**Background**

Power companies run 20 kV overhead lines on poles. Each conductor must hang from, or be dead-ended to, an earthed cross-arm without letting current reach it. We need a suspension line insulator, pinned at both ends, that carries the conductor and insulates it. It hangs upright or lies level, in rain, ice, sun and dust.

**Goals**

- Carry the conductor for 30 years without upkeep.
- One lineman can change the whole unit on a dead line by drawing the two clevis pins.
- Breaking load at least 70 kN in tension. Every unit takes a 35 kN routine pull without slip or permanent set, and the pull in service stays below that.
- Highest system voltage 24 kV, 50 Hz. Withstand 125 kV lightning impulse, and 50 kV at power frequency in the wet.
- Surface path between bare metal ends at least 25 mm per kV of highest system voltage, so 600 mm.
- Air path between bare metal ends at least 220 mm.

**Constraints**

- Each end enters a clevis of coupling size 16 (IEC 60471; 70 kN row of GOST 11359): pin 16 mm, gap 17 to 19 mm. The eye must finish at 17 to 18 mm.
- The clevis leaves 20 mm beyond the pin's centre and takes an end up to 36 mm wide.
- The two pins are parallel within 3°.
- At most 450 mm between pin centres, to keep the conductor's height above ground.
- At most 110 mm across, to clear neighbouring hardware.
- At most 1.5 kg.
- 50,000 units a year.

**Design reasoning**

### What the pull and the voltage ask for

The insulator is meant to swivel freely on its pins, so that the load is almost pure tension: 35 kN at the routine pull and 70 kN at the rated breaking load. The electrical side sets lengths: 600 mm along the surface and 220 mm through air, within 450 mm between pins. The 110 mm width and 1.5 kg limits then decide what kind of body can do both jobs.

| Body | At the brief's limits | Result |
|---|---|---|
| Cap-and-pin discs | A 70 kN disc is about 255 mm across | Too wide |
| Solid porcelain rod | At 40 MPa it needs 1,750 mm², or 47 mm diameter; 300 mm of that weighs 1.3 kg before sheds and steel ends | Too heavy |
| Glass-fibre rod under a weatherproof cover | 15.3 mm rod at 381 MPa | Chosen |

The rod carries the pull, the cover handles the weather, and two steel ends meet the clevises.

### Dividing up 400 mm

I set the eyes 400 mm apart. The barrels of the steel ends have their mouths 200 mm apart. Each barrel takes in 72 mm of rod, and each eye centre lies 100 mm from its mouth. The rod is therefore 200 + 2 × 72 = 344 mm long. The overall length is 436 mm.

### Holding a rod that must not be cut

The rod's section is 184 mm², so 70 kN gives 381 MPa, against about 800 MPa along the fibres. The joint is harder than the rod.

| Joint | Working | Result |
|---|---|---|
| 8 mm cross pin | Leaves 67 mm² of rod: 1,040 MPa | Breaks |
| Adhesive in the bore | 70,000 / (π × 15.3 × 72) = 20 MPa mean shear, with a peak at the mouth, for 30 years | Creep risk |
| Barrel crimped on the rod | 70,000 / (π × 15.3 × 60) = 24 MPa; at friction 0.2 this needs 121 MPa of squeeze | Chosen |

A 12 mm rod would survive the tension at 619 MPa, but would need 155 MPa of squeeze over the same length.

The bore is 15.5 mm, a stock drill size, so the rod slips in with 0.2 mm of play. Eight dies press the barrel over 60 mm. The closed bore is 0.2 mm under the rod's diameter, easing to 0.15 mm near the mouth, where the rod carries the whole pull. The first 5 mm stay uncrimped, so no edge notches the rod. I estimate a squeeze of 170 to 200 MPa, and a pull-out load of about 83 kN because the rod thins under the pull. Lot tests must confirm that load.

The rod bottoms in the drill's 140° cone, which fixes the distance between eyes without a gauge.

### The steel end

The tongue is 15.5 mm thick. With 80 µm of zinc on each face it is 15.66 mm, leaving 1.34 mm in the narrowest clevis. The eye is drilled to 17.5 mm and finishes near 17.34 mm.

The tongue is 32 mm wide at mid-thickness and its sides are rounded. That leaves 202 mm² beside the eye: 70,000 / 202 = 346 MPa. At the end of the full bore the steel section is 270 mm², or 259 MPa. C45 breaks at about 620 MPa.

The barrel is 25 mm in diameter, a 4.75 mm wall before crimping. Its outer mouth edge is rounded to 1.5 mm, to ease the electric field there.

### Getting 600 mm of surface into 290 mm

The cover is 290 mm long, with nine sheds at 25 mm pitch.

| Sheds | Surface path | Gap between equal rims |
|---|---|---|
| Nine of 65 mm | About 605 mm, no margin | 23 mm |
| Nine of 90 mm | About 810 mm | 23 mm, easily bridged by drips and icicles |
| Five of 90 mm, four of 65 mm between | About 720 mm | 48 mm between large rims |

I take the third. Its path is 492 mm of shed flanks, 18 mm of rims and 228 mm of plain lengths, less 20 mm for rounded corners.

Upper faces slope 9° to shed water. Undersides slope 2°, so both faces taper and leave a mould that opens across the axis. A drip groove under the rim would be an undercut.

### Keeping water off the rod

Water on the rod would let current track along it until it breaks. The cover is therefore one piece, bonded to rod and barrels, with no joint between the steel ends. It is 3.35 mm thick over the rod in the middle bays and 6.1 mm in the end bays, next to the barrel mouths. The mouths lie under the end sheds. Beyond them, collars of 34 mm diameter carry the cover on to 45 mm from each mouth.

The collars end on the crimped length, so the mould must seal on ridged steel. It uses soft half rings and leaves a thin lip 1.5 mm long. Moulding also leaves a 0.15 mm bead along the parting line. Each collar carries a fine ring, 0.2 mm high.

### Pieces and how they are made

| Piece | Count | Material | Process | What it asks of the shape |
|---|---|---|---|---|
| Core rod | 1 | Pultruded GRP | Bought ground to diameter, sawn, chamfered | One round section, square ends |
| Eye fitting | 2 | Steel C45 | Drop forged, eye drilled, hot-dip galvanised, bore drilled, crimped | Parting through the tongue's middle plane, 5° draft at the tip, gentle neck |
| Housing | 1 | Silicone HTV | Injected and cured round the core | Tapered sheds, rounded roots and rims, gate on the parting line |

At 100,000 fittings a year forging pays for its dies. Turning from 32 mm bar would use 0.74 kg of steel for a 0.3 kg part. Forged steel is also ductile enough to crimp. The bore stays free of zinc for grip.

Silicone beads water, and its alumina trihydrate filler resists tracking. The gate is 11 mm off centre, in the bay beside the middle shed, so the rubber flows 134 mm to one end and 156 mm to the other.

The ground rod stock is bought. Clevis pins and split pins belong to the line.

### Building one

1. Clean the fittings and rod.
2. Push a fitting onto each end until the rod bottoms.
3. Hold both tongues in one plane in a jig and crimp from the eye end toward the mouth, so the barrel lengthens away from the eye.
4. Pull every core to 35 kN, and three from each lot until they fail, which must take at least 70 kN.
5. Degrease and prime the rod and barrel ends.
6. Mould the housing round the core, trim and inspect.

The pull comes before moulding, so a slipped joint costs no rubber.

### Check against the brief

| Target | Verdict |
|---|---|
| 70 kN breaking load | To be tested; the joint is the weakest link, estimated at 83 kN |
| 35 kN without slip or set | To be tested on every core; mean stress 173 MPa beside the eye, higher at the hole's edge |
| 125 kV impulse, 50 kV wet | To be tested |
| Surface path 600 mm | Met, about 720 mm |
| Air path 220 mm | Met, about 310 mm round the rims |
| Clevis gap and 17 to 18 mm eye | Met, 15.66 mm tongue, with 1.34 mm left in a 17 mm gap for forging tolerance, and 17.34 mm eye |
| 20 mm beyond the pin, 36 mm wide | Met in line, 18.1 and 32.2 mm with zinc; missed in swing, as the tip's corners reach about 22 mm from the eye's centre and would strike the clevis. They must be rounded back to within 20 mm, then room to swing in the clevis is to be tested |
| Pins parallel within 3° | To be tested; set by the crimping jig |
| 450 mm between pins | Met, 400 mm |
| 110 mm across | Met, 90.3 mm over the parting bead |
| 1.5 kg | Met, about 1.1 kg: rod 0.13, fittings 0.59, housing 0.39 |
| 30 years outdoors | To be tested |
| Change by drawing two pins | Met once a hoist has taken the conductor's pull; nothing else holds it |
| 50,000 a year | To be tested; a 4 to 10 minute cure means 3,300 to 8,300 hours a year in a single-cavity mould, before loading; the long cure would need a second cavity |

**Weak spots**

- The crimp press closes to a force, not a size, so grip varies with steel and friction. This stays open until trial crimps have settled a force that holds 70 kN.
- Near 70 kN the steel beside the eye is about at yield and will stretch before it breaks.
- Shrinkage and drift of the core may leave only about 3 mm of rubber over the rod, and large sheds near 88 mm.
- The undersides fall slightly toward the sheath, so some clinging water can run inward.

design.py (build123d, millimetres) builds the pieces and their assembly, and ends with product, the parts list, where each made piece names the folder of its shop programs. Its other words: bodies: what moves as one, the first standing still; joins: how the copies of a body hold; order: each copy with the way it comes from, and how far; stands: false if it is held, hung or bolted down; mounted: what a wall, door or bench holds; set: formed after fitting; in_place: wound, tied or threaded where it sits; carries: the load of its use; yearly: how many are made in a year; spec: the ratings, loads, sizes and flows of such a product; tools: tool points with their payload.

FILE: design.py
"""Composite long-rod line insulator, eye to eye, 20 kV, 70 kN."""
from math import radians, tan

from build123d import *


RATED_LOAD = 70000

# Core rod
BORE_D = 15.5  # the fittings' bores, a stock drill
ROD_PLAY = 0.2  # the ground rod slips in until it is crimped
ROD_D = BORE_D - ROD_PLAY
ROD_L = 344
ROD_CHAMFER = 1

# Eye fitting: tongue for the 70 kN clevis of GOST 11359 (pin 16, gap 17)
EYE_SPAN = 400
EYE_D = 17.5  # stock drill that leaves 17 to 18 once galvanised
EYE_CHAMFER = 0.5
EYE_TO_TIP = 18
TONGUE_T = 15.5  # enters the gap with its zinc and forging tolerance
TONGUE_W = 32
TONGUE_L = 40.5
TIP_W = 27
TIP_L = 15
RAMP_ANGLE = 24
SHOULDER_L = 31
NECK_L = 15
NECK_R = 30
FORGE_DRAFT = 5
EDGE_R = 2.5
BLEND_R = 4
BARREL_D = 25
DRILL_POINT = 140
ROD_GRIP = 72  # rod's length in each barrel, whose mouth lies under the end shed
MOUTH_FLARE = 0.5  # leads the rod in and takes a wedge of rubber
FLARE_L = 2
MOUTH_R = 1.5  # eases the electric field at the barrel's edge
DIES = 8
CRIMP_START = 5  # the mouth stays open and cannot notch the rod
CRIMP_END = 65
CRIMP_DEPTH = 0.35
CRIMP_BITE = 0.2  # the crimped bore is this much under the rod
ENTRY_BITE = 0.15  # lighter where the rod carries the whole pull
ENTRY_L = 15
CRIMP_GROWTH = 2.5  # the barrel lengthens under the dies
RIDGE_W = 0.8  # at the crest
RIDGE_SLOPE = 50

# Housing
HOUSING_L = 290
SHEDS = 9
SHED_PITCH = 25
LARGE_D = 90
SMALL_D = 65
RIM_T = 2
RIM_R = 0.8
TOP_SLOPE = 9
UNDER_SLOPE = 2
SHEATH_D = 22
ROOT_R = 2
END_BAY_D = 27.5
END_ROOT_R = 4
COLLAR_D = 34
COLLAR_BEVEL = 4
COLLAR_R = 4
LIP_L = 1.5
LIP_D = 25.6
RING_X = 121
RING_H = 0.2
SEAM_W = 0.4
SEAM_H = 0.15
GATE_X = 11
GATE_D = 10
GATE_H = 1.5
GATE_R = 1
PARTING_ANGLE = 45

OVERALL_L = EYE_SPAN + 2 * EYE_TO_TIP
MOUTH_X = ROD_L / 2 - ROD_GRIP
EYE_X = EYE_SPAN / 2 - MOUTH_X
FITTING_L = EYE_X + EYE_TO_TIP
POINT_SLOPE = tan(radians(90 - DRILL_POINT / 2))
BORE_TIP = ROD_GRIP + (ROD_D / 2 - ROD_CHAMFER) * POINT_SLOPE  # the rod bottoms in the drill's cone
FITTING_PLACES = [Rot(Z=turn) * Pos(X=MOUTH_X) for turn in (180, 0)]
RIMS = [((i - SHEDS // 2) * SHED_PITCH, (SMALL_D if i % 2 else LARGE_D) / 2) for i in range(SHEDS)]  # along, radius
AXIS_Z = LARGE_D / 2


def make_core_rod():
    """Glass-fibre rod along X."""
    with BuildPart() as rod:
        with BuildSketch(Plane.YZ):
            Circle(ROD_D / 2)
        extrude(amount=ROD_L / 2, both=True)
        chamfer(rod.edges().filter_by(GeomType.CIRCLE), ROD_CHAMFER)
    return rod.part


def fitting_body():
    """Solid barrel, neck and tongue along X, from the mouth at the origin; the dies part on XY."""
    with BuildPart() as body:
        with BuildSketch():
            with BuildLine():
                mouth, shoulder = (0, BARREL_D / 2), FITTING_L - SHOULDER_L
                cheek, tip = (FITTING_L - TIP_L, TONGUE_W / 2), (FITTING_L + EDGE_R, TIP_W / 2)
                FilletPolyline(mouth, (shoulder - NECK_L, BARREL_D / 2), (shoulder, TONGUE_W / 2), cheek, radius=NECK_R)
                TangentArc(cheek, tip, tangent=(1, 0))
                Polyline(tip, (tip[0], 0), (0, 0), mouth)
            make_face()
        revolve(axis=Axis.X)
        # Flats, ramps and drafted tip
        with BuildSketch(Plane.XZ) as side:
            root, flat, top = FITTING_L - TONGUE_L, TONGUE_T / 2, TONGUE_W / 2
            Polygon((0, 0), (FITTING_L, 0), (FITTING_L - flat * tan(radians(FORGE_DRAFT)), flat), (root, flat),
                    (root - (top - flat) / tan(radians(RAMP_ANGLE)), top), (0, top), align=None)
            fillet(side.vertices().group_by(Axis.Y)[1], BLEND_R)
            mirror(about=Plane.XZ)
        extrude(amount=TONGUE_W, both=True, mode=Mode.INTERSECT)
        fillet(body.edges(Select.NEW).filter_by_position(Axis.X, CRIMP_END, FITTING_L), EDGE_R)
    return body.part


def make_eye_fitting(crimped=True):
    """Forged steel end fitting, as crimped on the rod or as machined."""
    mouth, r = 0 if crimped else CRIMP_GROWTH, BORE_D / 2
    entry, tight = (ROD_D - ENTRY_BITE) / 2, (ROD_D - CRIMP_BITE) / 2
    grip = [(CRIMP_END, tight), (CRIMP_START + ENTRY_L, tight), (CRIMP_START, entry)] if crimped else []
    with BuildPart() as fitting:
        add(fitting_body())
        split(bisect_by=Plane.YZ.offset(mouth))
        fillet(fitting.edges().sort_by(Axis.X)[0], MOUTH_R)
        with Locations(*[Rot(X=turn) * Pos(EYE_X, 0, TONGUE_T / 2) for turn in (0, 180)]):
            CounterSinkHole(EYE_D / 2, EYE_D / 2 + EYE_CHAMFER, TONGUE_T, 90)
        # Blind bore with a lead-in; the crimp closes it on the rod and runs out toward mouth and floor
        with BuildSketch():
            Polygon((mouth, 0), (BORE_TIP, 0), (BORE_TIP - r * POINT_SLOPE, r), *grip, (mouth + FLARE_L, r),
                    (mouth, r + MOUTH_FLARE), align=None)
        revolve(axis=Axis.X, mode=Mode.SUBTRACT)
        if crimped:
            # The dies sink in, and their eased edges leave low ridges between them
            with BuildSketch(Plane.YZ.offset(CRIMP_START)):
                Circle(BARREL_D)
                Circle(BARREL_D / 2 - CRIMP_DEPTH, mode=Mode.SUBTRACT)
                slope, foot = tan(radians(RIDGE_SLOPE)), BARREL_D / DIES
                with PolarLocations((BARREL_D + RIDGE_W * slope) / 2, DIES, 180 / DIES):
                    Polygon((0, 0), (-foot * slope, foot), (-foot * slope, -foot), align=None, mode=Mode.SUBTRACT)
            extrude(amount=CRIMP_END - CRIMP_START, mode=Mode.SUBTRACT)
    return fitting.part


def housing_body():
    """Solid sheath, sheds and collars along X; the mould parts on XY, and -X is up in service."""
    end, collar, lip = HOUSING_L / 2, COLLAR_D / 2, LIP_D / 2
    bays = [collar, END_BAY_D / 2, *[SHEATH_D / 2] * (SHEDS - 3), END_BAY_D / 2, collar]
    nose = [(end - COLLAR_BEVEL, collar, COLLAR_R), (end, collar - COLLAR_BEVEL, 0), (end, lip, 0),
            (end + LIP_L, lip, 0), (end + LIP_L, 0, 0)]
    corners = [(-x, r, blend) for x, r, blend in reversed(nose)]  # along, radius, fillet
    for i, (x, rim) in enumerate(RIMS):
        root = END_ROOT_R if i in (0, SHEDS - 1) else ROOT_R
        top, under = x - RIM_T / 2, x + RIM_T / 2
        corners += [(top - (rim - bays[i]) * tan(radians(TOP_SLOPE)), bays[i], root), (top, rim, RIM_R),
                    (under, rim, RIM_R), (under + (rim - bays[i + 1]) * tan(radians(UNDER_SLOPE)), bays[i + 1], root)]
    corners += nose
    with BuildPart() as housing:
        with BuildSketch() as profile:
            Polygon(*[(x, r) for x, r, _ in reversed(corners)], align=None)
            for x, r, blend in corners:
                if blend:
                    fillet(profile.vertices().sort_by_distance((x, r))[0], blend)
        revolve(axis=Axis.X)
        with BuildSketch():
            offset(profile.sketch, SEAM_H)
            Rectangle(HOUSING_L - COLLAR_BEVEL, 2 * LARGE_D, mode=Mode.INTERSECT)
            mirror(about=Plane.XZ)
        extrude(amount=SEAM_W / 2, both=True)
        with BuildSketch(Plane.YZ.offset(-RING_X), Plane.YZ.offset(RING_X)):
            Circle(collar + RING_H)
        extrude(amount=SEAM_W / 2, both=True)
        # Boss at the gate
        with BuildSketch(Plane.XZ), Locations((GATE_X, 0)):
            Circle(GATE_D / 2)
        extrude(amount=SHEATH_D / 2 + GATE_H)
        fillet(housing.faces().sort_by_distance((GATE_X, -SHEATH_D / 2 - GATE_H, 0))[0].edges(), GATE_R)
    return housing.part


def make_housing():
    """Silicone housing, moulded round the crimped core."""
    with BuildPart() as housing:
        add(housing_body())
        add(make_core_rod(), mode=Mode.SUBTRACT)
        with Locations(*FITTING_PLACES):
            add(make_eye_fitting(), mode=Mode.SUBTRACT)
    return housing.part


if __name__ == "__main__":
    rod, fitting, housing = make_core_rod(), make_eye_fitting(), make_housing()
    axis = Pos(Z=AXIS_Z)
    assembly = Compound(children=[
        axis * rod,  # Core rod-1
        *[axis * place * Rot(X=90) * fitting for place in FITTING_PLACES],  # Eye fitting
        axis * Rot(X=PARTING_ANGLE) * housing,  # Housing-1
    ])

product = {
    "name": "Composite line insulator, eye to eye, 20 kV, 70 kN",
    "yearly": 50000,
    "pieces": {
        "Core rod": {"folder": "core_rod", "material": "pultruded GRP", "finish": "#9aa56a plastic"},
        "Eye fitting": {"folder": "eye_fitting", "material": "steel C45", "finish": "#6b7378 zinc steel", "set": True},
        "Housing": {"folder": "housing", "material": "silicone HTV", "finish": "#5f90d8 rubber"},
    },
    "bodies": {"insulator": ["Core rod-1", "Eye fitting-1", "Eye fitting-2", "Housing-1"]},
    "joins": [
        ["Eye fitting-1", "Core rod-1", "crimp"],
        ["Eye fitting-2", "Core rod-1", "crimp"],
        ["Housing-1", "Core rod-1", "overmould"],
        ["Housing-1", "Eye fitting-1", "overmould"],
        ["Housing-1", "Eye fitting-2", "overmould"],
    ],
    "order": [
        {"put": ["Core rod-1"]},
        {"put": ["Eye fitting-1"], "from": [-1, 0, 0], "travel": BORE_TIP},
        {"put": ["Eye fitting-2"], "from": [1, 0, 0], "travel": BORE_TIP},
        {"put": ["Housing-1"], "in_place": "poured"},  # injected and cured round the proof-loaded, primed core
    ],
    "stands": False,
    "mounted": ["Eye fitting-1"],  # it swivels on the pin of the cross-arm's clevis
    # 70 kN is the rated breaking load; the lasting pull stays under the 35 kN routine test load
    "carries": [{"on": ["Eye fitting-2"], "newtons": RATED_LOAD, "way": [1, 0, 0]}],
    "spec": {
        "volts": 20000, "hz": 50, "bil_kv": 125, "grams": 1100,
        "size": [OVERALL_L, LARGE_D, LARGE_D],
        "mates": [["Eye fitting-1", "GOST 11359 tongue 70 kN"], ["Eye fitting-2", "GOST 11359 tongue 70 kN"]],
        # Changed with the line dead, after both clevis pins of the line's hardware are drawn
        "swap": {"pull": [0, 0, 1], "grip": "Eye fitting-2", "live": False, "tools": True},
        "loads": [{"on": "Eye fitting-2", "newtons": RATED_LOAD, "way": [1, 0, 0],
                   "at": [(EYE_SPAN + EYE_D) / 2, 0, AXIS_Z]}],
    },
}
